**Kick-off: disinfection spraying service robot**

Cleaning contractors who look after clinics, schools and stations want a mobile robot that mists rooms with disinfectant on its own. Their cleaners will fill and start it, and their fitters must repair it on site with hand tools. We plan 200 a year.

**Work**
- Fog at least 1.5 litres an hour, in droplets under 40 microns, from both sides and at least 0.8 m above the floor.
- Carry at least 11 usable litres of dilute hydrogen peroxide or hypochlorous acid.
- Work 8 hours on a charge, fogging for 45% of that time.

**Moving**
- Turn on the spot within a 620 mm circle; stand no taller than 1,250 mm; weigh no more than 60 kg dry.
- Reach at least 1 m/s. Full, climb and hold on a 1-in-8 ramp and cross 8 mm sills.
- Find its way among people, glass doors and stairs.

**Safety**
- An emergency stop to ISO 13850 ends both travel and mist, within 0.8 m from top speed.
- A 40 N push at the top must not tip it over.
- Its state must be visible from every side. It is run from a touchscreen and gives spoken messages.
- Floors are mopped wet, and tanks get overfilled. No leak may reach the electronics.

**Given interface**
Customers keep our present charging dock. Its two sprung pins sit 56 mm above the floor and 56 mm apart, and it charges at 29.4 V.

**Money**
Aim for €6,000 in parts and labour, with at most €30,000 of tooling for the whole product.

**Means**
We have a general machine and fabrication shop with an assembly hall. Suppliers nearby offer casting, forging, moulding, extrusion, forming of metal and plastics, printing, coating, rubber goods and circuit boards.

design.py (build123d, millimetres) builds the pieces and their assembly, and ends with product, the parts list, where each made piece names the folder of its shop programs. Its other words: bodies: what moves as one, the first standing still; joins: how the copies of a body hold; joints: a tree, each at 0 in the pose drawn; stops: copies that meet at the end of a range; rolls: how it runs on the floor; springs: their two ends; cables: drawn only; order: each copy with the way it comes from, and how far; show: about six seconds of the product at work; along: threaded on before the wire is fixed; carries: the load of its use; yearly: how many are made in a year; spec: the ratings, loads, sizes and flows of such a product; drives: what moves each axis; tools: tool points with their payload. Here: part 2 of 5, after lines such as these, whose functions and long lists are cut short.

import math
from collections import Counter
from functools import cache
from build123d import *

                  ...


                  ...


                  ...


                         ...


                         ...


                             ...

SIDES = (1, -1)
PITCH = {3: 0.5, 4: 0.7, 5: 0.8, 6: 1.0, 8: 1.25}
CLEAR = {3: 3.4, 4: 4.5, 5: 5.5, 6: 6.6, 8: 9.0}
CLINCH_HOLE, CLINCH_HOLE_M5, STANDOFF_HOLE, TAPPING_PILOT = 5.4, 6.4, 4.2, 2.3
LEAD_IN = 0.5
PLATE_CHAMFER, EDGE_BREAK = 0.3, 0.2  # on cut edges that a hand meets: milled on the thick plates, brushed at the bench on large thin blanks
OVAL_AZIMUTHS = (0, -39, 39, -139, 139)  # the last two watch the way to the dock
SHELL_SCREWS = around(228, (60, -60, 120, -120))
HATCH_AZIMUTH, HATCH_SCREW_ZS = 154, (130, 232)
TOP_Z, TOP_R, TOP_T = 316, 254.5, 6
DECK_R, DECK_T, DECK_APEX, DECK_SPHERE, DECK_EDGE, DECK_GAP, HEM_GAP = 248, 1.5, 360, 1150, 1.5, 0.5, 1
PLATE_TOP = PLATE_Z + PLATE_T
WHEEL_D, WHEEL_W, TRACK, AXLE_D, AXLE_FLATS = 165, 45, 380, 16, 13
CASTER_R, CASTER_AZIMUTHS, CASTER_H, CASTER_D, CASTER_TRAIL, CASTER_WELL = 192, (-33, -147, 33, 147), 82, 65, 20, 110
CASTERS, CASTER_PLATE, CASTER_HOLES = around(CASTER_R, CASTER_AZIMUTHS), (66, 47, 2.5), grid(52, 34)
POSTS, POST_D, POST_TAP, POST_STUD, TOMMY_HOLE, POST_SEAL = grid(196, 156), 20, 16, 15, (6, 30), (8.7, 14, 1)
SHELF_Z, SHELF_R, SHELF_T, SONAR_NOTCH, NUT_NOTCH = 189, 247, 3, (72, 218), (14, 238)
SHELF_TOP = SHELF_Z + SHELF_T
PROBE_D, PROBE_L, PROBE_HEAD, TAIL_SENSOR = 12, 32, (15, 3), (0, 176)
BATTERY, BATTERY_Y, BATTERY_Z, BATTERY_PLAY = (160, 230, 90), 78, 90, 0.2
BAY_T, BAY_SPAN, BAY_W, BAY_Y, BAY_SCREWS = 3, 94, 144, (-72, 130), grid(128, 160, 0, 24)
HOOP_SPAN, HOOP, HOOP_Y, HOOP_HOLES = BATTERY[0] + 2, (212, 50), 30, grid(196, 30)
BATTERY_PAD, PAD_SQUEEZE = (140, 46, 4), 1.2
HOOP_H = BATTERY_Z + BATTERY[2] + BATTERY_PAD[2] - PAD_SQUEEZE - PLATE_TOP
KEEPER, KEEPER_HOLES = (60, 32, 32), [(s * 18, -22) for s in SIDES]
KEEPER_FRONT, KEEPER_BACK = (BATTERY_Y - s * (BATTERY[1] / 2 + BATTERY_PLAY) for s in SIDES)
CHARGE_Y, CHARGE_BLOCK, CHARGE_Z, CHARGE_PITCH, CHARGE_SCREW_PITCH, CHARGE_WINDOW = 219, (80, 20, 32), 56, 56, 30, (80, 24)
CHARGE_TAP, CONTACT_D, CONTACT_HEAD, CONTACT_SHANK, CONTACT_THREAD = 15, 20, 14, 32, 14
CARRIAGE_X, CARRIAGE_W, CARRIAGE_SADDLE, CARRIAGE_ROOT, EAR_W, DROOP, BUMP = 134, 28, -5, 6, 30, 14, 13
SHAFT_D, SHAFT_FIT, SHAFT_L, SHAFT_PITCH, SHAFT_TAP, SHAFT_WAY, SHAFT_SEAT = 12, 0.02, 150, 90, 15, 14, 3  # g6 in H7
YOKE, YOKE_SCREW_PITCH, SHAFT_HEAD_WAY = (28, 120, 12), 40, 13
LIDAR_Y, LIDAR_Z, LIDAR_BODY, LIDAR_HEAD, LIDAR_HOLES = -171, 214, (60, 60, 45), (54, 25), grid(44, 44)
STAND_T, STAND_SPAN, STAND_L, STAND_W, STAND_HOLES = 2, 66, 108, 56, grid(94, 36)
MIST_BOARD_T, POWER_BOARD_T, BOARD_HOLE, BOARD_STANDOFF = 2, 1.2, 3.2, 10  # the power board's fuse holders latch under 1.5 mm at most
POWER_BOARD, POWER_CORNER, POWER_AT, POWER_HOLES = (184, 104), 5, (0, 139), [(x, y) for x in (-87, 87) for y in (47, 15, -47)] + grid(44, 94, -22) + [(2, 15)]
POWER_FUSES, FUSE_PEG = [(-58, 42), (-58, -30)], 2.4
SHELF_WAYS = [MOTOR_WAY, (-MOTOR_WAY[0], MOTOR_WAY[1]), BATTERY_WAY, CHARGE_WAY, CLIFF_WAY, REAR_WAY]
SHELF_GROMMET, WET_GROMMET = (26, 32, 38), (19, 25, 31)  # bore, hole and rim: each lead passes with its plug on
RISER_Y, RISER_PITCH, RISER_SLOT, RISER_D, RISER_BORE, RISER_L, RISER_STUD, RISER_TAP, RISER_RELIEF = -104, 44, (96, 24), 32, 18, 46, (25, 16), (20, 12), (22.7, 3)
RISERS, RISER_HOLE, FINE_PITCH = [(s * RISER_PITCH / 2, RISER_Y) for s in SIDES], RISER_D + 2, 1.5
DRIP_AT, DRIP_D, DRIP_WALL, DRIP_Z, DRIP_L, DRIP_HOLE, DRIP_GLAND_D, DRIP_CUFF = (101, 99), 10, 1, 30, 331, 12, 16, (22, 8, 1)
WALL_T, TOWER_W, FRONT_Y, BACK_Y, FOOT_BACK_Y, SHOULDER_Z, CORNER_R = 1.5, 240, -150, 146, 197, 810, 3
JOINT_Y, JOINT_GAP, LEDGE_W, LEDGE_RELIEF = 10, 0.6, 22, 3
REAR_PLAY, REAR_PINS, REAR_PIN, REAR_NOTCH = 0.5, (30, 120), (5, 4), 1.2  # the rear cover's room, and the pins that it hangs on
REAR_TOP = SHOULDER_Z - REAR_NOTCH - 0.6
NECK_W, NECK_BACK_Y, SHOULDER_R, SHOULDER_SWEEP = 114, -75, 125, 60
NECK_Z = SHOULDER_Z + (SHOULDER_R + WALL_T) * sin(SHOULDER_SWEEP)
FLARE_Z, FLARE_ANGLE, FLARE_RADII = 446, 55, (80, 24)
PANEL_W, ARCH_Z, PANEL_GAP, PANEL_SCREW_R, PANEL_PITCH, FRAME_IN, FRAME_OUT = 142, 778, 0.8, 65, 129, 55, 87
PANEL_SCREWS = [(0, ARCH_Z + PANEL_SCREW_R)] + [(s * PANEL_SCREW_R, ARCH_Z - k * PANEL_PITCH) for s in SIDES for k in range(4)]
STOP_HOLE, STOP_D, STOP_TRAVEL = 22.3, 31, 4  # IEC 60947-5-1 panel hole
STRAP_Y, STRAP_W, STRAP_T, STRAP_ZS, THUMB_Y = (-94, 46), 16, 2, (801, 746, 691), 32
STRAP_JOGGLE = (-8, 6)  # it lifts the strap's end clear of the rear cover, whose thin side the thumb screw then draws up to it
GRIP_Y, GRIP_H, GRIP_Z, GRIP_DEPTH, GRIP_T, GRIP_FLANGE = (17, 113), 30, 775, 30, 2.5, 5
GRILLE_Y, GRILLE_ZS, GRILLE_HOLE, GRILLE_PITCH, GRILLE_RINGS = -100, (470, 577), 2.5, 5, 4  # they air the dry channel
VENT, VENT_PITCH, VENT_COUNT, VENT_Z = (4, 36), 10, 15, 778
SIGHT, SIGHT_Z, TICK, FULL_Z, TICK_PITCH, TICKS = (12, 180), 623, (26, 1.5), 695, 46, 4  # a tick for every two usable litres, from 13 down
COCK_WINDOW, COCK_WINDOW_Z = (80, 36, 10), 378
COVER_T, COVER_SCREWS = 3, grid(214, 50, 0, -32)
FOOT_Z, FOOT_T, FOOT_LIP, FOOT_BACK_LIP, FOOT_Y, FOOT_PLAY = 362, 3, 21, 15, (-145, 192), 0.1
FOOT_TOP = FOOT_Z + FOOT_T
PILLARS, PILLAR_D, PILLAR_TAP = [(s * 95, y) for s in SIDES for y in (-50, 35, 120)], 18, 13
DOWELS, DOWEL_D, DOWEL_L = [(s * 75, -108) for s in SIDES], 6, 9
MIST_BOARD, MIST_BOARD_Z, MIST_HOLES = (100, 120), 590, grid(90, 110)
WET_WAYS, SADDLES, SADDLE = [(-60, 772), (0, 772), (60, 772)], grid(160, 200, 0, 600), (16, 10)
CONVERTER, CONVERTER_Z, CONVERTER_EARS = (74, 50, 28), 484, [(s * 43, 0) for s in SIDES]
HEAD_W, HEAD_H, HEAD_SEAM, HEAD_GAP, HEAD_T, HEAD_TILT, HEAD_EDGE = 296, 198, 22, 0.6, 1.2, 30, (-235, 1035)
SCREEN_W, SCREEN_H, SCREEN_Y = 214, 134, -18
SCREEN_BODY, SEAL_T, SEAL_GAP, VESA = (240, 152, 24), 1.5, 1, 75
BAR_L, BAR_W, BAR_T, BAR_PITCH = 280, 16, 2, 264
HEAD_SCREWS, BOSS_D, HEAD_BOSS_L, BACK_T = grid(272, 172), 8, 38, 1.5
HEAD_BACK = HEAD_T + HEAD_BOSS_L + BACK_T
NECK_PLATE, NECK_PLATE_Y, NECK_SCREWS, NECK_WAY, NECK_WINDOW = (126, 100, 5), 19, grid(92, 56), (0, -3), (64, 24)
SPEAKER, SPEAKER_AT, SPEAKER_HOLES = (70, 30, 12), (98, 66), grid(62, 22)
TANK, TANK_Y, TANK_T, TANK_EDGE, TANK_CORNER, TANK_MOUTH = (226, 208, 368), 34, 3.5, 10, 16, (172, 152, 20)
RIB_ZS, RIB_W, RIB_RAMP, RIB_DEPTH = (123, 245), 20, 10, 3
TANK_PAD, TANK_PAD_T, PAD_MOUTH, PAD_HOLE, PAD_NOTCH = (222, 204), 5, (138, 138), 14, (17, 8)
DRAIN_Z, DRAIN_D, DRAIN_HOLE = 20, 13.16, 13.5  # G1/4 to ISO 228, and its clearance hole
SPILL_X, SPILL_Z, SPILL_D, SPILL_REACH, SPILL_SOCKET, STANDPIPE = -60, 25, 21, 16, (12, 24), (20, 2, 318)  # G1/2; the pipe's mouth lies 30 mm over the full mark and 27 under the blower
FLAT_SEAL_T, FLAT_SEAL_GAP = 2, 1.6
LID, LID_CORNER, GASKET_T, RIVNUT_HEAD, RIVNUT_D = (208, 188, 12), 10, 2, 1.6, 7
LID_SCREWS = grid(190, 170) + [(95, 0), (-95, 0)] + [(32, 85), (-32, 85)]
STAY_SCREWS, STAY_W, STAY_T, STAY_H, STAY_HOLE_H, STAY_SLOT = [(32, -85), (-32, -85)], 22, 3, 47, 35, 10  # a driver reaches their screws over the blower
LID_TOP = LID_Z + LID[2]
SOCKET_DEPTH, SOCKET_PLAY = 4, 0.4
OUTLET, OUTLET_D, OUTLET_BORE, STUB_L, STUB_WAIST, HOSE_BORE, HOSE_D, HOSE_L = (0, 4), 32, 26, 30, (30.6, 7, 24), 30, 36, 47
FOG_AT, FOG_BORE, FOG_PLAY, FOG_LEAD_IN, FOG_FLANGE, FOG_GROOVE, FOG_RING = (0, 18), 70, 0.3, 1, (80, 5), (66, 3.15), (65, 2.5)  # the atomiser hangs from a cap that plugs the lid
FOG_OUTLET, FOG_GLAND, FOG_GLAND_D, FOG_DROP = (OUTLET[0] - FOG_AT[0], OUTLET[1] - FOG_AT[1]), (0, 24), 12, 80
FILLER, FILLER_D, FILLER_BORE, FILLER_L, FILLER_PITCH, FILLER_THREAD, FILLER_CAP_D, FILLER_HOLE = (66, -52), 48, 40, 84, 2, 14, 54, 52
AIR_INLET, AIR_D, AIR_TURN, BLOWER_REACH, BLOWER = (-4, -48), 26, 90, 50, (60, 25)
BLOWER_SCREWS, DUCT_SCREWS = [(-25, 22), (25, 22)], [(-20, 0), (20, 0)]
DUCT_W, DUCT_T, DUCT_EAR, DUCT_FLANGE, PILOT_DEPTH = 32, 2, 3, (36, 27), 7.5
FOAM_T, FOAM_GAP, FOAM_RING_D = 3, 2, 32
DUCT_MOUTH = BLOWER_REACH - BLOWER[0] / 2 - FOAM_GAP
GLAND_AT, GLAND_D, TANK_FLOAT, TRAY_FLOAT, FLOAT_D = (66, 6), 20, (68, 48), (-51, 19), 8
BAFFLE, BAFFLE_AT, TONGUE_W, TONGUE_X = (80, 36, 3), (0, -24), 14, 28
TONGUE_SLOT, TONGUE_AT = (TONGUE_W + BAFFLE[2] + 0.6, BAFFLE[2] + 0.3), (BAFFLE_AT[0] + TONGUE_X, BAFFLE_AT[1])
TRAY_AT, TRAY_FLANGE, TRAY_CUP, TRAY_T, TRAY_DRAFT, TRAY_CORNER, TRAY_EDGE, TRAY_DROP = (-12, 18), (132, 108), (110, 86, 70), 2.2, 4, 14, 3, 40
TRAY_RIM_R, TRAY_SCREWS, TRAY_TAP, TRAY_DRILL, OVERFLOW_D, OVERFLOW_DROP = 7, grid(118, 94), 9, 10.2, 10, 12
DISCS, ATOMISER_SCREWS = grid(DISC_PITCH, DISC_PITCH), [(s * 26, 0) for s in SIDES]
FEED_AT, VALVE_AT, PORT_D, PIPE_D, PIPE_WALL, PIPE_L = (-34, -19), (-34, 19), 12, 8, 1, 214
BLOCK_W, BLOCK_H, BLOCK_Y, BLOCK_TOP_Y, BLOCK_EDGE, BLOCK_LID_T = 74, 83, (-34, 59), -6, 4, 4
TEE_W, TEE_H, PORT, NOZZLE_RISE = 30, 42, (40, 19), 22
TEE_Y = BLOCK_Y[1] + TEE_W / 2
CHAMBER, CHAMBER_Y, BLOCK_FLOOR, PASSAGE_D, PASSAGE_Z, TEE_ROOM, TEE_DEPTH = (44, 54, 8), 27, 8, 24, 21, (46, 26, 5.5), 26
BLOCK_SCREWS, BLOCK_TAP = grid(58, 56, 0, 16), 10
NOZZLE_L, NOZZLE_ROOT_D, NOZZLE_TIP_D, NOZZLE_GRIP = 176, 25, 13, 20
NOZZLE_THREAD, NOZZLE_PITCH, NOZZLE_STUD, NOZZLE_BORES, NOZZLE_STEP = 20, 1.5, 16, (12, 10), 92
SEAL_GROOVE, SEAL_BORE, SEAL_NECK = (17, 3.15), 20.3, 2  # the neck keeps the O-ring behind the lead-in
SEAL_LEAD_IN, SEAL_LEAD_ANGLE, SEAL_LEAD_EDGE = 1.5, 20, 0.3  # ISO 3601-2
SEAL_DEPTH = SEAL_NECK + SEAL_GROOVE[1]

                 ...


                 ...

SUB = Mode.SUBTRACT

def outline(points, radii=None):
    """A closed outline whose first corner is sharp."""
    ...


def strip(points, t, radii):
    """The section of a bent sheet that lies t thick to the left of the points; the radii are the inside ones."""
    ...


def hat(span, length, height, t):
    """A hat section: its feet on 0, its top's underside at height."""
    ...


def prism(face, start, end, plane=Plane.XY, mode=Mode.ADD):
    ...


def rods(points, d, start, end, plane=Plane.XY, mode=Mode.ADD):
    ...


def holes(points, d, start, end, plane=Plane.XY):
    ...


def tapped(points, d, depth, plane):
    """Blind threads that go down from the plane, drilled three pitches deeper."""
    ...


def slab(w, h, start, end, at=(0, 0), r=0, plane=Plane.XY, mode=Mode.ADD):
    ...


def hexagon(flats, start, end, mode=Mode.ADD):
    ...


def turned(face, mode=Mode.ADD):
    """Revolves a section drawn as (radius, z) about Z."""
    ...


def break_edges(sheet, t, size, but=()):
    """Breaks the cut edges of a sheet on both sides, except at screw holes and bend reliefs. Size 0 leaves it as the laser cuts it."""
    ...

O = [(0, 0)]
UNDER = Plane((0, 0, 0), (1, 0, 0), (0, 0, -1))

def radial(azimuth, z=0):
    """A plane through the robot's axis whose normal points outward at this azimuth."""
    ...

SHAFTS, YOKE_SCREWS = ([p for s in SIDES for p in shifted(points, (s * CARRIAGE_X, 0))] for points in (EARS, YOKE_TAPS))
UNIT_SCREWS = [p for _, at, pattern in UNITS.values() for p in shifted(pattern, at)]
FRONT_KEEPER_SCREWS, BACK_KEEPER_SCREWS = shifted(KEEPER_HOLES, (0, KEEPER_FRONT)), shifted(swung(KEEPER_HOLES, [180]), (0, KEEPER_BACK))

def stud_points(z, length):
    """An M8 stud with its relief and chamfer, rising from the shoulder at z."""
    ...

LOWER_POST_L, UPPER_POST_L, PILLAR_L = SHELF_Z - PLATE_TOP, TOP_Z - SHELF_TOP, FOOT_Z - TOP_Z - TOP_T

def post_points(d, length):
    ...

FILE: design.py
@cache
def make_lower_post():
    with BuildPart() as post:
        turned(outline([*post_points(POST_D, LOWER_POST_L), (0, LOWER_POST_L)]))
        tapped(O, 8, POST_TAP, UNDER)
        tapped(O, 8, POST_TAP, Plane.XY.offset(LOWER_POST_L))
    return post.part


@cache
def make_upper_post():
    """Drawn with its stud upward; a bar through the cross hole screws it in."""
    with BuildPart() as post:
        turned(outline([*post_points(POST_D, UPPER_POST_L), *stud_points(UPPER_POST_L, POST_STUD)]))
        tapped(O, 8, POST_TAP, UNDER)
        holes([(0, TOMMY_HOLE[1])], TOMMY_HOLE[0], -POST_D, POST_D, Plane.XZ)
    return post.part


@cache
def make_tower_pillar():
    with BuildPart() as pillar:
        turned(outline([*post_points(PILLAR_D, PILLAR_L), (0, PILLAR_L)]))
        tapped(O, 6, PILLAR_TAP, UNDER)
        tapped(O, 6, PILLAR_TAP, Plane.XY.offset(PILLAR_L))
    return pillar.part


@cache
def make_locating_pillar():
    r, top = DOWEL_D / 2, PILLAR_L + DOWEL_L
    with BuildPart() as pillar:
        turned(outline([*post_points(PILLAR_D, PILLAR_L), (r, PILLAR_L), (r, top - 3), (r - 1, top), (0, top)]))
        tapped(O, 6, PILLAR_TAP, UNDER)
    return pillar.part


RISER_Z = TOP_Z + TOP_T + FLAT_SEAL_GAP


@cache
def make_riser():
    """A standpipe on the top plate. It lifts a socket through the deck and the tower's foot, where a hand reaches it."""
    (d, stud), (relief_d, relief_w), (tap_d, tap) = RISER_STUD, RISER_RELIEF, RISER_TAP
    with BuildPart() as riser:
        turned(outline([(0, -stud), (d / 2 - 1, -stud), (d / 2, 1 - stud), (d / 2, -relief_w), (relief_d / 2, -relief_w), (relief_d / 2, 0), (RISER_D / 2, 0),
                        (RISER_D / 2, RISER_L - 1), (RISER_D / 2 - 1, RISER_L), (0, RISER_L)]))
        holes(O, tap_d, RISER_L, RISER_L - tap)
        holes(O, tap_d - FINE_PITCH, RISER_L, RISER_L - tap - 3 * FINE_PITCH)
        holes(O, RISER_BORE, -stud, RISER_L)
    return riser.part


@cache
def make_drip_pipe():
    """It leads what the tower's foot catches through the chassis to the floor."""
    with BuildPart() as pipe:
        rods(O, DRIP_D, 0, DRIP_L)
        holes(O, DRIP_D - 2 * DRIP_WALL, 0, DRIP_L)
    return pipe.part


BAY_H = BATTERY_Z - BAY_T - PLATE_TOP


@cache
def make_battery_bay():
    """A plinth on which the battery slides out through the rear hatch, over casters and contacts."""
    front, back = BAY_Y
    with BuildPart() as bay:
        prism(hat(BAY_SPAN, BAY_W, BAY_H, BAY_T), -back, -front, Plane.XZ)
        slab(BAY_W, back - front, 0, BAY_H + BAY_T, (0, (front + back) / 2), 5, mode=Mode.INTERSECT)
        holes(CASTERS, CASTER_WELL, 0, BAY_T)
        holes(BAY_SCREWS, CLEAR[5], 0, BAY_T)
        holes(FRONT_KEEPER_SCREWS, CLINCH_HOLE, BAY_H, BAY_H + BAY_T)
    return bay.part


@cache
def make_battery_hoop():
    with BuildPart() as hoop:
        prism(hat(HOOP_SPAN, HOOP[0], HOOP_H, BAY_T), -HOOP[1] / 2, HOOP[1] / 2, Plane.XZ)
        slab(*HOOP, 0, HOOP_H + BAY_T, r=5, mode=Mode.INTERSECT)
        holes(HOOP_HOLES, CLEAR[5], 0, BAY_T)
    return hoop.part


@cache
def make_battery_pad():
    with BuildPart() as pad:
        slab(*BATTERY_PAD[:2], 0, BATTERY_PAD[2], r=5)
    return pad.part


@cache
def make_battery_keeper():
    """One stands on the bay in front of the battery; the other hangs through the shelf behind it."""
    w, foot, leg = KEEPER
    with BuildPart() as keeper:
        prism(strip([(-foot, 0), (0, 0), (0, leg)], BAY_T, [BAY_T]), -w / 2, w / 2, Plane.YZ)
        holes(KEEPER_HOLES, CLEAR[4], 0, BAY_T)
    return keeper.part


def charge_outline():
    w, _, h = CHARGE_BLOCK
    return outline([(-w / 2, 0), (w / 2, 0), (w / 2, h), (-w / 2, h)], [0, 8, 8])


@cache
def make_charge_block():
    d = CHARGE_BLOCK[1]
    with BuildPart() as block:
        prism(charge_outline(), -d / 2, d / 2, Plane.XZ)
        holes([(s * CHARGE_PITCH / 2, CHARGE_Z - PLATE_TOP) for s in SIDES], CLEAR[6], -d / 2, d / 2, Plane.XZ)
        holes([(0, CHARGE_Z - PLATE_TOP)], PROBE_D + 0.5, -d / 2, d / 2, Plane.XZ)
        tapped([(s * CHARGE_SCREW_PITCH / 2, 0) for s in SIDES], 5, CHARGE_TAP, UNDER)
    return block.part


@cache
def make_charge_contact():
    r = CONTACT_D / 2
    with BuildPart() as contact:
        turned(outline([(0, CONTACT_HEAD), (0, -CONTACT_SHANK), (2.2, -CONTACT_SHANK), (3, 0.8 - CONTACT_SHANK), (3, 0), (r, 0), (r, CONTACT_HEAD - 1), (r - 1, CONTACT_HEAD)]))
    return contact.part


@cache
def make_shelf():
    """It fills the shell, and backs it against knocks."""
    notches = [(a, *SONAR_NOTCH) for a in OVAL_AZIMUTHS] + [(s * HATCH_AZIMUTH, *NUT_NOTCH) for s in SIDES]
    with BuildPart() as shelf:
        rods(O, 2 * SHELF_R, 0, SHELF_T)
        for azimuth, w, floor in notches:
            slab(w, 2 * (SHELF_R - floor), 0, SHELF_T, (0, -SHELF_R), 4, Plane.XY.rotated((0, 0, azimuth)), SUB)
        slab(KEEPER[0] + 4, 2 * BAY_T + 2, 0, SHELF_T, (0, KEEPER_BACK + BAY_T), 1, mode=SUB)
        holes(POSTS, CLEAR[8], 0, SHELF_T)
        holes(SHAFTS, SHAFT_HEAD_WAY, 0, SHELF_T)
        holes(YOKE_SCREWS, CLEAR[5], 0, SHELF_T)
        holes(SHELL_SCREWS + UNIT_SCREWS, CLEAR[4], 0, SHELF_T)
        holes(shifted(STAND_HOLES, (0, LIDAR_Y)) + BACK_KEEPER_SCREWS, CLINCH_HOLE, 0, SHELF_T)
        holes(shifted(POWER_HOLES, POWER_AT), STANDOFF_HOLE, 0, SHELF_T)
        holes(SHELF_WAYS, SHELF_GROMMET[1], 0, SHELF_T)
        holes([DRIP_AT], DRIP_HOLE, 0, SHELF_T)
    return shelf.part


@cache
def make_lidar_stand():
    height = LIDAR_Z - SHELF_TOP - STAND_T
    with BuildPart() as stand:
        prism(hat(STAND_SPAN, STAND_L, height, STAND_T), -STAND_W / 2, STAND_W / 2, Plane.XZ)
        slab(STAND_L, STAND_W, 0, height + STAND_T, r=4, mode=Mode.INTERSECT)
        holes(STAND_HOLES, CLEAR[4], 0, STAND_T)
        holes(LIDAR_HOLES, CLEAR[3], height, height + STAND_T)
    return stand.part


@cache
def make_power_board():
    with BuildPart() as board:
        slab(*POWER_BOARD, 0, POWER_BOARD_T, r=POWER_CORNER)
        holes(POWER_HOLES, BOARD_HOLE, 0, POWER_BOARD_T)
        holes(POWER_FUSES, FUSE_PEG, 0, POWER_BOARD_T)
    return board.part


@cache
def make_mist_board():
    with BuildPart() as board:
        slab(*MIST_BOARD, 0, MIST_BOARD_T)
        holes(MIST_HOLES, BOARD_HOLE, 0, MIST_BOARD_T)
    return board.part


# ---------------------------------------------------------------- tower
HALF, INNER = TOWER_W / 2, TOWER_W / 2 - WALL_T
FRONT = Plane.XZ.offset(-FRONT_Y)
BULKHEAD = Plane.XZ.offset(-NECK_BACK_Y)
SHOULDER_CENTRE = NECK_W / 2 + SHOULDER_R


def shoulder_z(x): return NECK_Z - math.sqrt(SHOULDER_R ** 2 - (SHOULDER_CENTRE - x) ** 2)


def tower_face(half, bottom, top):
    """The tower seen from the front: upright sides, hollow shoulders and the neck."""
    with BuildSketch() as face:
        with BuildLine():
            Polyline((0, bottom), (half, bottom), (half, shoulder_z(half)))
            RadiusArc((half, shoulder_z(half)), (NECK_W / 2, NECK_Z), SHOULDER_R)
            Polyline((NECK_W / 2, NECK_Z), (NECK_W / 2, top), (0, top), (0, bottom))
        make_face()
        mirror(about=Plane.YZ)
    return face.sketch


def under_hem(across):
    """The circle in which the domed deck meets an upright wall that stands this far from the axis."""
    with BuildSketch() as circle:
        with Locations((0, DECK_APEX + HEM_GAP - DECK_SPHERE)):
            Circle(math.sqrt(DECK_SPHERE ** 2 - across ** 2))
    return circle.sketch


def arch(r, bottom):
    with BuildSketch() as shape:
        with BuildLine():
            Polyline((r, ARCH_Z), (r, bottom), (-r, bottom), (-r, ARCH_Z))
            ThreePointArc((-r, ARCH_Z), (0, ARCH_Z + r), (r, ARCH_Z))
        make_face()
    return shape.sketch


GRILLE = O + [p for k in range(1, GRILLE_RINGS + 1) for p in around(k * GRILLE_PITCH, [60 * n / k for n in range(6 * k)])]


@cache
def make_column(edge=EDGE_BREAK):
    """Front wall with both sides folded back, and a ledge on each side for the top cover."""
    bend = CORNER_R + WALL_T
    flat, side_y, end_y = HALF - bend, FRONT_Y + bend, JOINT_Y - JOINT_GAP / 2
    ledge_z, ledge_y = SHOULDER_Z - 2 * WALL_T, NECK_BACK_Y + LEDGE_RELIEF
    with BuildPart() as column:
        prism(outline([(side_y, TOP_Z), (end_y, TOP_Z), (end_y, ledge_z), (ledge_y, ledge_z), (ledge_y, ledge_z - WALL_T), (NECK_BACK_Y, ledge_z - WALL_T), (NECK_BACK_Y, SHOULDER_Z), (side_y, SHOULDER_Z)]), INNER, HALF, Plane.YZ)
        prism(under_hem(INNER), INNER, HALF, Plane.YZ, SUB)
        holes([p for z in GRILLE_ZS for p in shifted(GRILLE, (GRILLE_Y, z))], GRILLE_HOLE, INNER, HALF, Plane.YZ)
        prism(strip([(HALF, ledge_z - 1), (HALF, SHOULDER_Z), (HALF - LEDGE_W, SHOULDER_Z)], WALL_T, [WALL_T]), -end_y, -ledge_y, Plane.XZ)
        with BuildSketch(Plane.XY.offset(hem_z(flat, side_y))):
            with Locations((flat, side_y)):
                Circle(bend)
                Circle(CORNER_R, mode=SUB)
                Rectangle(bend, bend, align=(Align.MIN, Align.MAX), mode=Mode.INTERSECT)
        extrude(amount=SHOULDER_Z - hem_z(flat, side_y))
        mirror(about=Plane.YZ)
        with BuildSketch(FRONT):
            add(tower_face(flat, TOP_Z, neck_top(FRONT_Y)))
            add(under_hem(FRONT_Y + WALL_T), mode=SUB)
            add(arch(PANEL_W / 2 + PANEL_GAP, TOP_Z), mode=SUB)
        extrude(amount=-WALL_T)
        holes(COVER_SCREWS, CLINCH_HOLE, SHOULDER_Z - WALL_T, SHOULDER_Z)
        break_edges(column, WALL_T, edge)
    return column.part


@cache
def make_left_shoulder():
    """A strip rolled to the shoulder's curve, which runs on as the neck's side."""
    front, back = FRONT_Y + WALL_T, NECK_BACK_Y - WALL_T
    on = lambda r, angle: (SHOULDER_CENTRE - r * cos(angle), NECK_Z - r * sin(angle))
    with BuildPart() as shoulder:
        with BuildSketch(Plane.XZ.offset(-back)):
            with BuildLine():
                arcs = [ThreePointArc(on(r, 0), on(r, SHOULDER_SWEEP / 2), on(r, SHOULDER_SWEEP)) for r in (SHOULDER_R, SHOULDER_R + WALL_T)]
                for end in (0, 1):
                    Line(arcs[0] @ end, arcs[1] @ end)
            make_face()
        extrude(amount=back - front)
        prism(outline([(front, NECK_Z), (back, NECK_Z), (back, neck_top(back)), (front, neck_top(front))]), NECK_W / 2 - WALL_T, NECK_W / 2, Plane.YZ)
    return shoulder.part


@cache
def make_right_shoulder():
    with BuildPart() as shoulder:
        add(make_left_shoulder().mirror(Plane.YZ))
    return shoulder.part


STAY_NUTS, CONVERTER_SCREWS = [(x, LID_TOP + STAY_HOLE_H) for x, _ in STAY_SCREWS], shifted(CONVERTER_EARS, (0, CONVERTER_Z))


@cache
def make_bulkhead(edge=EDGE_BREAK):
    """The neck's back. It runs down to the foot, and parts the dry cable channel from the tank."""
    lip, chamfer = INNER - FOOT_PLAY - FOOT_T - 0.5, FOOT_T + 1
    with BuildPart() as wall:
        with BuildSketch(BULKHEAD):
            add(tower_face(INNER, FOOT_TOP, neck_top(NECK_BACK_Y - WALL_T)))
            for s in SIDES:
                add(outline([(s * (lip - chamfer), FOOT_TOP), (s * HALF, FOOT_TOP), (s * HALF, FOOT_Z + FOOT_LIP + 1), (s * lip, FOOT_Z + FOOT_LIP + 1), (s * lip, FOOT_TOP + chamfer)]), mode=SUB)
        extrude(amount=WALL_T)
        holes(shifted(MIST_HOLES, (0, MIST_BOARD_Z)), STANDOFF_HOLE, 0, WALL_T, BULKHEAD)
        holes(STAY_NUTS + CONVERTER_SCREWS, CLINCH_HOLE, 0, WALL_T, BULKHEAD)
        holes(WET_WAYS, WET_GROMMET[1], 0, WALL_T, BULKHEAD)
        break_edges(wall, WALL_T, edge)
    return wall.part


@cache
def make_panel_frame():
    foot = hem_z(0, FRONT_Y) + 2
    with BuildPart() as frame:
        with BuildSketch(FRONT.offset(-WALL_T)):
            add(arch(FRAME_OUT, foot))
            add(arch(FRAME_IN, foot), mode=SUB)
            with Locations(*PANEL_SCREWS):
                Circle(CLINCH_HOLE / 2, mode=SUB)
        extrude(amount=-WALL_T)
    return frame.part


@cache
def make_service_panel(edge=EDGE_BREAK):
    with BuildPart() as panel:
        with BuildSketch(FRONT):
            add(arch(PANEL_W / 2, TOP_Z))
            add(under_hem(FRONT_Y + WALL_T), mode=SUB)
            with Locations(*PANEL_SCREWS):
                Circle(CLEAR[4] / 2, mode=SUB)
            with Locations((0, ARCH_Z)):
                Circle(STOP_HOLE / 2, mode=SUB)
        extrude(amount=-WALL_T)
        break_edges(panel, WALL_T, edge)
    return panel.part


REAR_PIN_Z = FOOT_Z + FOOT_LIP - REAR_NOTCH + REAR_PIN[0] / 2


@cache
def make_foot_tray():
    """The tower's foot. Behind the bulkhead it is a pan under the tank, its cock and its overflow, and the rear cover hangs in the notches of its lips."""
    x, (front, back), bend = INNER - FOOT_PLAY, FOOT_Y, 2 * FOOT_T
    with BuildPart() as tray:
        prism(strip([(-x, FOOT_LIP), (-x, 0), (x, 0), (x, FOOT_LIP)], FOOT_T, [FOOT_T] * 2), bend - back, -front, Plane.XZ)
        prism(strip([(back - bend - 1, 0), (back, 0), (back, FOOT_BACK_LIP)], FOOT_T, [FOOT_T]), bend + 1 - x, x - bend - 1, Plane.YZ)  # its corners are welded shut
        prism(outline([(back - bend, FOOT_LIP), (back - 2 * bend, FOOT_LIP), (back - bend, FOOT_LIP - 4)]), -x, x, Plane.YZ, SUB)
        holes([(y, REAR_PIN_Z - FOOT_Z) for y in REAR_PINS], REAR_PIN[0], -x, x, Plane.YZ)
        holes(PILLARS, CLEAR[6], 0, FOOT_T)
        holes(DOWELS, DOWEL_D + 0.6, 0, FOOT_T)
        holes(RISERS, RISER_HOLE + 1, 0, FOOT_T)
        holes([DRIP_AT], DRIP_HOLE, 0, FOOT_T)
    return tray.part


@cache
def make_neck_plate():
    w, h, t = NECK_PLATE
    window = [size + 10 for size in NECK_WINDOW]
    with BuildPart() as plate:
        slab(w, h, 0, t, r=5)
        slab(*window, 0, t, (NECK_WAY[0], NECK_WAY[1] - NECK_PLATE_Y), window[1] / 2, mode=SUB)
        holes(NECK_SCREWS, 5, 0, t)
    return plate.part


STRAP_LIFT = 2 * REAR_PLAY


@cache
def make_strap():
    front, back, low, high = (y - THUMB_Y for y in (*STRAP_Y, *STRAP_JOGGLE))
    with BuildPart() as strap:
        prism(strip([(front, 0), (low, 0), (high, STRAP_LIFT), (back, STRAP_LIFT)], STRAP_T, [STRAP_T] * 2), -STRAP_W / 2, STRAP_W / 2, Plane.XZ)
        slab(back - front, STRAP_W, 0, STRAP_LIFT + STRAP_T, ((front + back) / 2, 0), 2, mode=Mode.INTERSECT)
        holes(O, CLEAR[5], 0, STRAP_LIFT + STRAP_T)
    return strap.part


def back_points(bottom):
    """The rear cover's outer face, from the top down over its flare."""
    return [(BACK_Y, REAR_TOP), (BACK_Y, FLARE_Z), (FOOT_BACK_Y, FLARE_Z - (FOOT_BACK_Y - BACK_Y) / tan(FLARE_ANGLE)), (FOOT_BACK_Y, bottom)]


def grip_outline(more):
    """The hand recess, square in front and round behind, about the middle of its opening."""
    half, r = (GRIP_Y[1] - GRIP_Y[0]) / 2 + more, GRIP_H / 2 + more
    with BuildSketch() as shape:
        with BuildLine():
            Polyline((half - r, r), (-half, r), (-half, -r), (half - r, -r))
            ThreePointArc((half - r, -r), (half, 0), (half - r, r))
        make_face()
        fillet(shape.vertices().group_by(Axis.X)[0], 2 + more)
    return shape.sketch


@cache
def make_rear_side(edge=EDGE_BREAK):
    front = JOINT_Y + JOINT_GAP / 2
    with BuildPart() as side:
        with BuildSketch(Plane.YZ):
            add(outline([(front, REAR_TOP), *back_points(TOP_Z), (front, TOP_Z)], [0, FLARE_RADII[0], FLARE_RADII[1] + WALL_T, 0, 0]))
            add(under_hem(INNER), mode=SUB)
            with Locations((sum(GRIP_Y) / 2, GRIP_Z)):
                add(grip_outline(0), mode=SUB)
            with Locations(*((THUMB_Y, z) for z in STRAP_ZS)):
                Circle(CLINCH_HOLE / 2, mode=SUB)
        extrude(amount=WALL_T / 2, both=True)
        break_edges(side, WALL_T, edge)
    return side.part


@cache
def make_rear_wall(edge=EDGE_BREAK):
    with BuildPart() as wall:
        prism(strip(back_points(TOP_Z)[::-1], WALL_T, FLARE_RADII[::-1]), -INNER - REAR_PLAY, INNER + REAR_PLAY, Plane.YZ)
        prism(under_hem(FOOT_BACK_Y - WALL_T), -FOOT_BACK_Y - 1, -BACK_Y, Plane.XZ, SUB)
        with BuildSketch(Plane.XZ.offset(-BACK_Y)):  # air inlet, and a slot that shows the level in the tank
            with Locations((0, VENT_Z)), GridLocations(VENT_PITCH, 0, VENT_COUNT, 1):
                SlotOverall(VENT[1], VENT[0], rotation=90)
            with Locations((0, SIGHT_Z)):
                SlotOverall(SIGHT[1], SIGHT[0], rotation=90)
            with Locations(*((0, FULL_Z - k * TICK_PITCH) for k in range(TICKS))):
                SlotOverall(*TICK)
        extrude(amount=WALL_T, mode=SUB)
        slab(*COCK_WINDOW[:2], -FOOT_BACK_Y, WALL_T - FOOT_BACK_Y, (0, COCK_WINDOW_Z), COCK_WINDOW[2], Plane.XZ, SUB)
        break_edges(wall, WALL_T, edge)
    return wall.part


@cache
def make_hand_recess():
    with BuildPart() as cup:
        prism(grip_outline(GRIP_FLANGE), 0, -GRIP_T)
        prism(grip_outline(GRIP_T), 0, -GRIP_DEPTH - GRIP_T)
        prism(grip_outline(0), 0, -GRIP_DEPTH, mode=SUB)
    return cup.part


def on_tank(point): return (point[0], point[1] + TANK_Y)


@cache
def make_top_cover():
    front = NECK_BACK_Y + 0.5
    with BuildPart() as cover:
        slab(TOWER_W + 2 * REAR_PLAY, BACK_Y - front, 0, COVER_T, (0, (front + BACK_Y) / 2), 3)
        holes(COVER_SCREWS + BLOCK_SCREWS, CLEAR[4], 0, COVER_T)
        holes([on_tank(OUTLET)], OUTLET_D + 3, 0, COVER_T)
        holes([on_tank(FILLER)], FILLER_HOLE, 0, COVER_T)
    return cover.part


# ---------------------------------------------------------------- head, drawn from the middle of its face
def head_tray(t, depth):
    """Half of the head: a sheet whose outer face is z = 0, with its four flanges folded down."""
    x, y, bend = HEAD_W / 2, HEAD_H / 2, 2 * t
    fold = lambda half: strip([(half, -depth), (half, 0), (-half, 0), (-half, -depth)], t, [t] * 2)
    with BuildPart() as tray:
        prism(fold(x), bend - y, y - bend, Plane.XZ)
        prism(fold(y), bend - x, x - bend, Plane.YZ)
        for s in SIDES:  # the flanges widen below their bends and close the corners
            slab(HEAD_W - 2 * t, t, -bend - t, -depth, (0, s * (y - t / 2)))
            slab(t, HEAD_H - 2 * t - 0.4, -bend - t, -depth, (s * (x - t / 2), 0))
    return tray.part


def closed_corners(tray, t):
    """The edges inside the head at which two flanges meet."""
    return [e for e in tray.edges().filter_by(Axis.Z) if abs(e.center().X) < HEAD_W / 2 - t / 2 and abs(e.center().Y) < HEAD_H / 2 - t / 2]


@cache
def make_head_housing(edge=EDGE_BREAK):
    with BuildPart() as housing:
        add(head_tray(HEAD_T, HEAD_SEAM))
        slab(SCREEN_W, SCREEN_H, 0, -HEAD_T, (0, SCREEN_Y), 2, mode=SUB)
        break_edges(housing, HEAD_T, edge, but=closed_corners(housing, HEAD_T))
    return housing.part

@cache
def make_head_back(edge=EDGE_BREAK):
    with BuildPart() as back:
        add(head_tray(BACK_T, HEAD_BACK - HEAD_SEAM - HEAD_GAP).mirror(Plane.XY))
        holes(HEAD_SCREWS, CLEAR[4] + 0.5, 0, BACK_T)
        holes(shifted(NECK_SCREWS, (0, NECK_PLATE_Y)), CLEAR[5], 0, BACK_T)
        slab(*NECK_WINDOW, 0, BACK_T, NECK_WAY, NECK_WINDOW[1] / 2, mode=SUB)
        holes(shifted(SPEAKER_HOLES, SPEAKER_AT), CLEAR[3], 0, BACK_T)
        with BuildSketch():
            with Locations(SPEAKER_AT), GridLocations(6, 0, 7, 1):
                SlotOverall(18, 3, rotation=90)
        extrude(amount=BACK_T, mode=SUB)
        break_edges(back, BACK_T, edge, but=closed_corners(back, BACK_T))
    return back.part


@cache
def make_screen_bar():
    with BuildPart() as bar:
        slab(BAR_L, BAR_W, 0, BAR_T, r=3)
        holes([(s * pitch / 2, 0) for s in SIDES for pitch in (VESA, BAR_PITCH)], CLEAR[4], 0, BAR_T)  # VESA 75
    return bar.part


@cache
def make_screen_seal():
    with BuildPart() as seal:
        slab(SCREEN_BODY[0] - 2, SCREEN_BODY[1] - 2, 0, SEAL_T, r=4)
        slab(SCREEN_W + 1, SCREEN_H + 1, 0, SEAL_T, r=2, mode=SUB)
    return seal.part


# ---------------------------------------------------------------- nozzle block and tubes
def block_side(): return outline([(BLOCK_Y[0], 0), (BLOCK_Y[1], 0), (BLOCK_Y[1], BLOCK_H), (BLOCK_TOP_Y, BLOCK_H)])


def tee_face():
    foot, crown = PORT[0] + PORT[1] * tan(NOZZLE_RISE), PORT[0] - (TEE_H - PORT[1]) * tan(NOZZLE_RISE)
    return outline([(-foot, 0), (foot, 0), (crown, TEE_H), (-crown, TEE_H)], [0, 6, 6])


def port_plane(side):
    """The face on which a nozzle tube seats, in the tee."""
    return Plane((side * PORT[0], TEE_Y, PORT[1]), (0, 1, 0), (side * cos(NOZZLE_RISE), 0, sin(NOZZLE_RISE)))


def seal_seat():
    """Half the section of a port's mouth: a cone with rounded edges leads the O-ring into its bore."""
    r = SEAL_BORE / 2
    mouth = r + SEAL_LEAD_IN * tan(SEAL_LEAD_ANGLE)
    return outline([(0, 1), (0, -SEAL_DEPTH), (r, -SEAL_DEPTH), (r, -SEAL_LEAD_IN), (mouth, 0), (mouth + 1, 0), (mouth + 1, 1)], [0, 0, SEAL_LEAD_EDGE, SEAL_LEAD_EDGE, 0, 0])


PORT_TAP, PORT_DRILL = NOZZLE_STUD + 2, NOZZLE_STUD + 5


@cache
def make_nozzle_block():
    """A chamber in which big drops fall back before the mist leaves through its back wall."""
    with BuildPart() as block:
        prism(block_side(), -BLOCK_W / 2, BLOCK_W / 2, Plane.YZ)
        fillet([e for e in block.edges() if abs((e % 0).Z) > 0.5], BLOCK_EDGE)
        slab(*CHAMBER[:2], BLOCK_FLOOR, BLOCK_H, (0, CHAMBER_Y), CHAMBER[2], mode=SUB)
        holes([on_tank(OUTLET)], OUTLET_BORE, 0, BLOCK_FLOOR)
        holes([on_tank(OUTLET)], OUTLET_D + SOCKET_PLAY, 0, SOCKET_DEPTH)
        holes(O, PASSAGE_D, CHAMBER_Y, BLOCK_Y[1], radial(180, PASSAGE_Z))
        tapped([(x, -y) for x, y in BLOCK_SCREWS], 4, BLOCK_TAP, UNDER)
    return block.part


@cache
def make_nozzle_tee():
    """It parts the mist to both tubes."""
    back = radial(180)
    with BuildPart() as tee:
        prism(tee_face(), BLOCK_Y[1], BLOCK_Y[1] + TEE_W, back)
        slab(*TEE_ROOM[:2], BLOCK_Y[1], BLOCK_Y[1] + TEE_DEPTH, (0, PASSAGE_Z), TEE_ROOM[2], back, SUB)
        for s in SIDES:
            port = port_plane(s)
            with BuildSketch(Plane(port.location * Plane.XZ.location)) as seat:
                add(seal_seat())
            revolve(seat.sketch, Axis(port.origin, port.z_dir), mode=SUB)
            holes(O, NOZZLE_THREAD, 0, -PORT_TAP, port)
            holes(O, NOZZLE_THREAD - NOZZLE_PITCH, 0, -PORT_DRILL, port)
    return tee.part


@cache
def make_block_lid():
    with BuildPart() as lid:
        slab(BLOCK_W, BLOCK_Y[1] - BLOCK_TOP_Y, 0, BLOCK_LID_T, r=BLOCK_EDGE)
    return lid.part


@cache
def make_nozzle_tube():
    r, groove_r, (wide, narrow) = NOZZLE_THREAD / 2, SEAL_GROOVE[0] / 2, (d / 2 for d in NOZZLE_BORES)
    with BuildPart() as tube:
        turned(outline([(0, -NOZZLE_STUD), (r - 1, -NOZZLE_STUD), (r, 1 - NOZZLE_STUD), (r, -SEAL_DEPTH), (groove_r, -SEAL_DEPTH), (groove_r, -SEAL_NECK), (r, -SEAL_NECK), (r, 0), (NOZZLE_ROOT_D / 2, 0),
                        (NOZZLE_ROOT_D / 2, NOZZLE_GRIP), (NOZZLE_TIP_D / 2, NOZZLE_L - LEAD_IN), (NOZZLE_TIP_D / 2 - LEAD_IN, NOZZLE_L), (0, NOZZLE_L)]))
        turned(outline([(0, -NOZZLE_STUD), (wide, -NOZZLE_STUD), (wide, NOZZLE_STEP), (narrow, NOZZLE_STEP + (wide - narrow) / tan(70)), (narrow, NOZZLE_L), (0, NOZZLE_L)]), SUB)
    return tube.part


# ---------------------------------------------------------------- tank and fogger
def tank_body(inset):
    """What the tank's outer face (inset 0) or inner face encloses: a box with two stiffening grooves."""
    w, d, h = TANK
    shift = inset * tan(math.degrees(math.atan2(RIB_DEPTH, RIB_RAMP)) / 2)
    rows = [(inset, 0)]
    for z in RIB_ZS:
        rows += [(z - RIB_W / 2 - RIB_RAMP - shift, 0), (z - RIB_W / 2 - shift, RIB_DEPTH), (z + RIB_W / 2 + shift, RIB_DEPTH), (z + RIB_W / 2 + RIB_RAMP + shift, 0)]
    with BuildPart() as body:
        for z, sunk in rows + [(h - inset, 0)]:
            with BuildSketch(Plane.XY.offset(z)):
                RectangleRounded(w - 2 * (inset + sunk), d - 2 * (inset + sunk), TANK_CORNER - inset - sunk)
        loft(ruled=True)
        levels = body.edges().group_by(Axis.Z)
        fillet(levels[0] + levels[-1], TANK_EDGE - inset)
    return body.part


SPILL = Plane(radial(180, SPILL_Z).offset(TANK[1] / 2).location * Pos(-SPILL_X, 0, 0))


@cache
def make_tank():
    top = TANK[2]
    with BuildPart() as tank:
        add(tank_body(0))
        add(tank_body(TANK_T), mode=SUB)
        slab(*TANK_MOUTH[:2], top, top - 2 * TANK_T, r=TANK_MOUTH[2], mode=SUB)
        holes(LID_SCREWS + STAY_SCREWS, RIVNUT_D, top, top - 2 * TANK_T)
        holes(O, DRAIN_HOLE, TANK[1] / 2 - 2 * TANK_T, TANK[1] / 2, radial(180, DRAIN_Z))
        holes(O, SPILL_D, -2 * TANK_T, 0, SPILL)
    return tank.part


@cache
def make_standpipe():
    """What is filled in over its mouth runs out into the tower's foot."""
    d, wall, length = STANDPIPE
    with BuildPart() as pipe:
        rods(O, d, 0, length)
        holes(O, d - 2 * wall, 0, length)
    return pipe.part


def pad_corners():
    """The pad's outline as (x, y, radius). One rear corner is cut away, so that the pan drains to the drip pipe."""
    (x, y), notch_x, notch_y = (size / 2 for size in TANK_PAD), DRIP_AT[0] - PAD_NOTCH[0], DRIP_AT[1] - TANK_Y - PAD_NOTCH[1]
    return [(x, -y, TANK_CORNER), (x, notch_y, 2), (notch_x, notch_y, 4), (notch_x, y, 2), (-x, y, TANK_CORNER), (-x, -y, TANK_CORNER)]


PAD_HOLES = shifted([(x, y) for x, y in PILLARS if x < 0 or y < DRIP_AT[1]], (0, -TANK_Y))


@cache
def make_tank_pad():
    with BuildPart() as pad:
        prism(outline([(0, -TANK_PAD[1] / 2), *(corner[:2] for corner in pad_corners())], [corner[2] for corner in pad_corners()]), 0, TANK_PAD_T)
        slab(*PAD_MOUTH, 0, TANK_PAD_T, r=TANK_CORNER, mode=SUB)
        holes(PAD_HOLES, PAD_HOLE, 0, TANK_PAD_T)
    return pad.part


@cache
def make_tank_gasket():
    with BuildPart() as gasket:
        slab(*LID[:2], 0, GASKET_T, r=LID_CORNER)
        slab(*TANK_MOUTH[:2], 0, GASKET_T, r=TANK_MOUTH[2], mode=SUB)
        holes(LID_SCREWS + STAY_SCREWS, RIVNUT_D + 3.5, 0, GASKET_T)
    return gasket.part


LID_PILOTS = shifted(swung(shifted(BLOWER_SCREWS, (0, BLOWER_REACH)) + DUCT_SCREWS, [AIR_TURN]), AIR_INLET)
TRAY_HANGERS = shifted(TRAY_SCREWS, TRAY_AT)


@cache
def make_tank_lid():
    t = LID[2]
    with BuildPart() as lid:
        slab(*LID[:2], 0, t, r=LID_CORNER)
        holes(LID_SCREWS + STAY_SCREWS, CLEAR[5], 0, t)
        holes([FILLER], FILLER_BORE, 0, t)
        holes([FILLER], FILLER_D + SOCKET_PLAY, t - SOCKET_DEPTH, t)
        with Locations((*FOG_AT, t)):
            CounterSinkHole(FOG_BORE / 2, FOG_BORE / 2 + FOG_LEAD_IN, t, 90)
        holes([AIR_INLET], AIR_D, 0, t)
        holes([AIR_INLET], FOAM_RING_D + 1, t - FOAM_GAP, t)
        slab(*TONGUE_SLOT, 0, t, TONGUE_AT, TONGUE_SLOT[1] / 2, mode=SUB)
        holes([GLAND_AT], GLAND_D, 0, t)
        holes([TANK_FLOAT, TRAY_FLOAT], FLOAT_D + 0.4, 0, t)
        holes(LID_PILOTS, TAPPING_PILOT, t, t - PILOT_DEPTH)
        holes(TRAY_HANGERS, 4, 0, TRAY_TAP)
        holes(TRAY_HANGERS, 4 - PITCH[4], 0, TRAY_DRILL)  # flat floors keep the lid closed
    return lid.part


@cache
def make_atomiser_cap():
    """It comes out of the lid on the mist hose when the top cover is lifted, and brings the atomiser with it."""
    (flange_d, t), (groove_d, groove_w), r, plug = FOG_FLANGE, FOG_GROOVE, (FOG_BORE - FOG_PLAY) / 2, LID[2]
    low, high = (-plug - groove_w) / 2, (groove_w - plug) / 2
    with BuildPart() as cap:
        turned(outline([(0, -plug), (r - FOG_LEAD_IN, -plug), (r, FOG_LEAD_IN - plug), (r, low), (groove_d / 2, low), (groove_d / 2, high), (r, high), (r, 0), (flange_d / 2, 0), (flange_d / 2, t), (0, t)]))
        holes([FOG_OUTLET], OUTLET_BORE, -plug, t)
        holes([FOG_OUTLET], OUTLET_D + SOCKET_PLAY, t - SOCKET_DEPTH, t)
        holes([FOG_GLAND], FOG_GLAND_D, -plug, t)
        holes(ATOMISER_SCREWS, CLEAR[4], -plug, t)
    return cap.part


@cache
def make_mist_stub():
    """The hose is clipped on the waist, behind the bead."""
    r, (waist, start, end) = OUTLET_D / 2, STUB_WAIST
    with BuildPart() as stub:
        turned(outline([(OUTLET_BORE / 2, 0), (r, 0), (r, start), (waist / 2, start), (waist / 2, end), (r, end), (r, STUB_L - 3), (r - 1.5, STUB_L), (OUTLET_BORE / 2, STUB_L)]))
    return stub.part


@cache
def make_filler_neck():
    r = FILLER_D / 2
    with BuildPart() as neck:
        turned(outline([(FILLER_BORE / 2, 0), (r, 0), (r, FILLER_L - 1.5), (r - 1.5, FILLER_L), (FILLER_BORE / 2, FILLER_L)]))
    return neck.part


@cache
def make_baffle():
    with BuildPart() as baffle:
        prism(outline([(-BAFFLE[0] / 2, 0), (-BAFFLE[0] / 2, -BAFFLE[1]), (BAFFLE[0] / 2, -BAFFLE[1]), (BAFFLE[0] / 2, 0)], [5, 5, 0]), -BAFFLE[2] / 2, BAFFLE[2] / 2, Plane.XZ)
        slab(TONGUE_W, BAFFLE[2], 0, LID[2] - 1, (TONGUE_X, 0))
    return baffle.part


@cache
def make_air_duct():
    """An elbow from the blower's mouth down into the tank."""
    mouth, nose, h, (flange_w, flange_h) = DUCT_MOUTH, -FOAM_RING_D / 2 - DUCT_T, BLOWER[1] - 1, DUCT_FLANGE
    side = lambda inset, floor: outline([(mouth, floor), (mouth, h - inset), (nose + inset, h - inset), (nose + inset, floor)], [0, 16 - inset, 0])
    with BuildPart() as duct:
        prism(side(0, 0), -DUCT_W / 2, DUCT_W / 2, Plane.YZ)
        slab(2 * DUCT_SCREWS[1][0] + 10, 24, 0, DUCT_EAR, r=12)
        slab(flange_w, DUCT_T, 0, flange_h, (0, mouth - DUCT_T / 2))
        prism(side(DUCT_T, DUCT_EAR), DUCT_T - DUCT_W / 2, DUCT_W / 2 - DUCT_T, Plane.YZ, SUB)
        holes(O, AIR_D, 0, DUCT_EAR)
        holes(DUCT_SCREWS, CLEAR[3], 0, DUCT_EAR)
    return duct.part


@cache
def make_duct_seal():
    with BuildPart() as seal:
        slab(*DUCT_FLANGE, 0, FOAM_T, (0, DUCT_FLANGE[1] / 2), 1)
        slab(DUCT_W - 2 * DUCT_T, BLOWER[1] - 2 * DUCT_EAR, 0, FOAM_T, (0, BLOWER[1] / 2), 1, mode=SUB)
    return seal.part


def tray_body(inset, flange=TRAY_FLANGE):
    """What lies over the tray's outer face (inset 0) or inner face; the flange's top is z = 0."""
    w, d, h = TRAY_CUP
    rim, floor = inset - TRAY_T, inset - h
    with BuildPart() as body:
        slab(*flange, rim, rim + 10, r=TRAY_RIM_R)
        for z in (rim, floor):
            sunk = inset / cos(TRAY_DRAFT) - z * tan(TRAY_DRAFT)
            with BuildSketch(Plane.XY.offset(z)):
                RectangleRounded(w - 2 * sunk, d - 2 * sunk, TRAY_CORNER - sunk)
        loft(ruled=True)
        fillet([e for e in body.edges().filter_by_position(Axis.Z, rim - 0.01, rim + 0.01) if abs((e @ 0).X) < w / 2 + 1 and abs((e @ 0).Y) < d / 2 + 1], TRAY_EDGE + inset)
        fillet(body.edges().group_by(Axis.Z)[0], TRAY_EDGE + TRAY_T - inset)
    return body.part


@cache
def make_fog_tray():
    w, d, h = TRAY_CUP
    with BuildPart() as tray:
        add(tray_body(0))
        add(tray_body(TRAY_T, (TRAY_FLANGE[0] + 2, TRAY_FLANGE[1] + 2)), mode=SUB)
        holes(TRAY_SCREWS, CLEAR[4], 0, -TRAY_T - 1)
        holes([FEED_AT, VALVE_AT], PORT_D + 0.4, -h, TRAY_T - h)
        holes([(0, -OVERFLOW_DROP)], OVERFLOW_D, -d, d, Plane.XZ)  # they keep 26 mm of liquid over the discs
    return tray.part


@cache
def make_feed_pipe():
    with BuildPart() as pipe:
        rods(O, PIPE_D, 0, PIPE_L)
        holes(O, PIPE_D - 2 * PIPE_WALL, 0, PIPE_L)
    return pipe.part


STAY_REACH = STAY_SCREWS[0][1] + TANK_Y - NECK_BACK_Y


@cache
def make_tank_stay():
    with BuildPart() as stay:
        prism(strip([(0, STAY_H), (0, 0), (STAY_REACH + 7.5, 0)], STAY_T, [STAY_T]), -STAY_W / 2, STAY_W / 2, Plane.YZ)
        holes([(0, STAY_REACH)], CLEAR[5], 0, STAY_T)
        slab(5, STAY_SLOT, -STAY_T, 0, (0, STAY_HOLE_H), 2.5, Plane.XZ, SUB)  # it takes up the scatter of the tank's height
    return stay.part


# ---------------------------------------------------------------- standard parts
BUTTON_HEAD = {3: (5.7, 1.65, 2), 4: (7.6, 2.2, 2.5), 5: (9.5, 2.75, 3), 6: (10.5, 3.3, 4), 8: (14, 4.4, 5)}  # ISO 7380: across, high, key


@cache
def make_button_screw(d, length):
    across, high, key = BUTTON_HEAD[d]
    with BuildPart() as screw:
        with BuildSketch(Plane.XZ):
            with BuildLine():
                rim = Polyline((0.27 * across, high), (0, high), (0, -length), (d / 2, -length), (d / 2, 0), (across / 2, 0), (across / 2, 0.15 * high))
                RadiusArc(rim @ 0, rim @ 1, 0.6 * across)
            make_face()
        revolve(axis=Axis.Z)
        hexagon(key, 0.4 * high, high, SUB)
    return screw.part


@cache
def make_cap_screw(d, length):
    with BuildPart() as screw:
        rods(O, d, -length, 0)
        rods(O, 1.5 * d + 1, 0, d)
        hexagon(d - 1, d / 2, d, SUB)
    return screw.part


@cache
def make_tapping_screw():
    with BuildPart() as screw:
        turned(outline([(0, -9.5), (0.3, -9.5), (1.45, -7.2), (1.45, 0), (2.75, 0), (2.75, 1.3), (1.8, 2.4), (0, 2.4)]))
        slab(3, 0.7, 1, 2.4, mode=SUB)
        slab(0.7, 3, 1, 2.4, mode=SUB)
    return screw.part


@cache
def make_thumb_screw(length):
    with BuildPart() as screw:
        turned(outline([(0, -length), (2, -length), (2, 0), (4, 0), (4, 6), (8, 6), (8, 9.5), (0, 9.5)], [0, 0, 0, 0, 1.5, 0.5, 0.5]))
    return screw.part


@cache
def make_nut(d, flats, high):
    with BuildPart() as nut:
        hexagon(flats, 0, high)
        holes(O, d, 0, high)
    return nut.part


@cache
def make_sleeve(bore, *steps):
    """A ring, bush or washer; each step is (diameter, from, to)."""
    with BuildPart() as sleeve:
        for d, start, end in steps:
            rods(O, d, start, end)
        holes(O, bore, min(s[1] for s in steps), max(s[2] for s in steps))
    return sleeve.part


def make_clinch_nut(): return make_sleeve(4, (CLINCH_HOLE, -0.9, 0), (7.9, 0, 2))
def make_caster_nut(): return make_sleeve(5, (CLINCH_HOLE_M5, -0.9, 0), (8.7, 0, 2))
def make_cover_nut(hole, head_d, head_h): return make_sleeve(4, (hole, -10, 0), (head_d, 0, head_h))
def make_flat_seal(bore, d): return make_sleeve(bore, (d, 0, FLAT_SEAL_T))
def make_grommet(t, bore, hole, rim): return make_sleeve(bore, (hole, 0, t), (rim, -2, 0), (rim, t, t + 2))


@cache
def make_neck_grommet():
    with BuildPart() as grommet:
        for more, start, end in ((0, 0, BACK_T), (6, -2, 0), (6, BACK_T, BACK_T + 2)):
            slab(NECK_WINDOW[0] + more, NECK_WINDOW[1] + more, start, end, r=(NECK_WINDOW[1] + more) / 2)
        slab(NECK_WINDOW[0] - 4, NECK_WINDOW[1] - 4, -2, BACK_T + 2, r=NECK_WINDOW[1] / 2 - 2, mode=SUB)
    return grommet.part


RIVNUT_L, RIVNUT_THREAD = 20, (6.6, 17)  # the thread starts behind the bulge


@cache
def make_rivet_nut():
    with BuildPart() as nut:
        rods(O, RIVNUT_D, -RIVNUT_L, -RIVNUT_HEAD)
        rods(O, 10, -RIVNUT_HEAD, 0)
        holes(O, 5, -RIVNUT_THREAD[1], 0)
        holes(O, 5.4, -RIVNUT_THREAD[0], 0)
    return nut.part


LUG_RING_T, LUG_REACH, LUG_BARREL, M6_NUT, M12_NUT = 1, 11, 13, (6, 10, 5.2), (12, 18, 6)


@cache
def make_ring_terminal():
    with BuildPart() as terminal:
        rods(O, 12, 0, LUG_RING_T)
        slab(5, LUG_REACH, 0, LUG_RING_T, (0, LUG_REACH / 2))
        rods([(0, LUG_REACH)], 5, -LUG_BARREL, LUG_RING_T)
        holes(O, 6.4, 0, LUG_RING_T)
    return terminal.part


@cache
def make_cable_saddle():
    w, h = SADDLE
    with BuildPart() as saddle:
        slab(w + 4, 20, 0, 2, r=2)
        slab(w + 3, 5, 2, h + 3.5)
        slab(w, 5, 2, h + 2, mode=SUB)
    return saddle.part


@cache
def make_spacer(length, stud=0):
    with BuildPart() as spacer:
        hexagon(7, 0, length)
        holes(O, 4, 0, 10)
        rods(O, 4, length, length + stud) if stud else holes(O, 4, length - 10, length)
    return spacer.part


@cache
def make_weld_boss(length):
    with BuildPart() as boss:
        rods(O, BOSS_D, 0, length)
        holes(O, 4, 0, 10)
    return boss.part


@cache
def make_guide_shaft():
    with BuildPart() as shaft:
        turned(outline([*post_points(SHAFT_D - SHAFT_FIT, SHAFT_L), (0, SHAFT_L)]))
        holes(O, 6, 0, SHAFT_TAP)
        holes(O, 6, SHAFT_L - SHAFT_TAP, SHAFT_L)
    return shaft.part


@cache
def make_o_ring(bore, cord):
    with BuildPart() as ring:
        Torus((bore + cord) / 2, cord / 2)
    return ring.part


# ---------------------------------------------------------------- hub motor, bought whole; Z points out of the wheel
RIM_R, DRUM_R, MAGNET_R, STATOR_R, STACK, TEETH, POLES, COVER_BOLTS = 65, 58, 52, 51.5, 11, 27, 30, around(61.5, range(0, 360, 60))
AXLE_END, AXLE_SHOULDER, AXLE_BORE = CARRIAGE_X - CARRIAGE_W / 2 - 2 - TRACK / 2, CARRIAGE_X + CARRIAGE_W / 2 - TRACK / 2, 8
BRAKE_D, BRAKE_BACK, BRAKE_DISC, BRAKE_LEVER, COVER_FACE = 84, AXLE_SHOULDER + 1, (74, -28.3, -25.3), (92, 65), -22.5
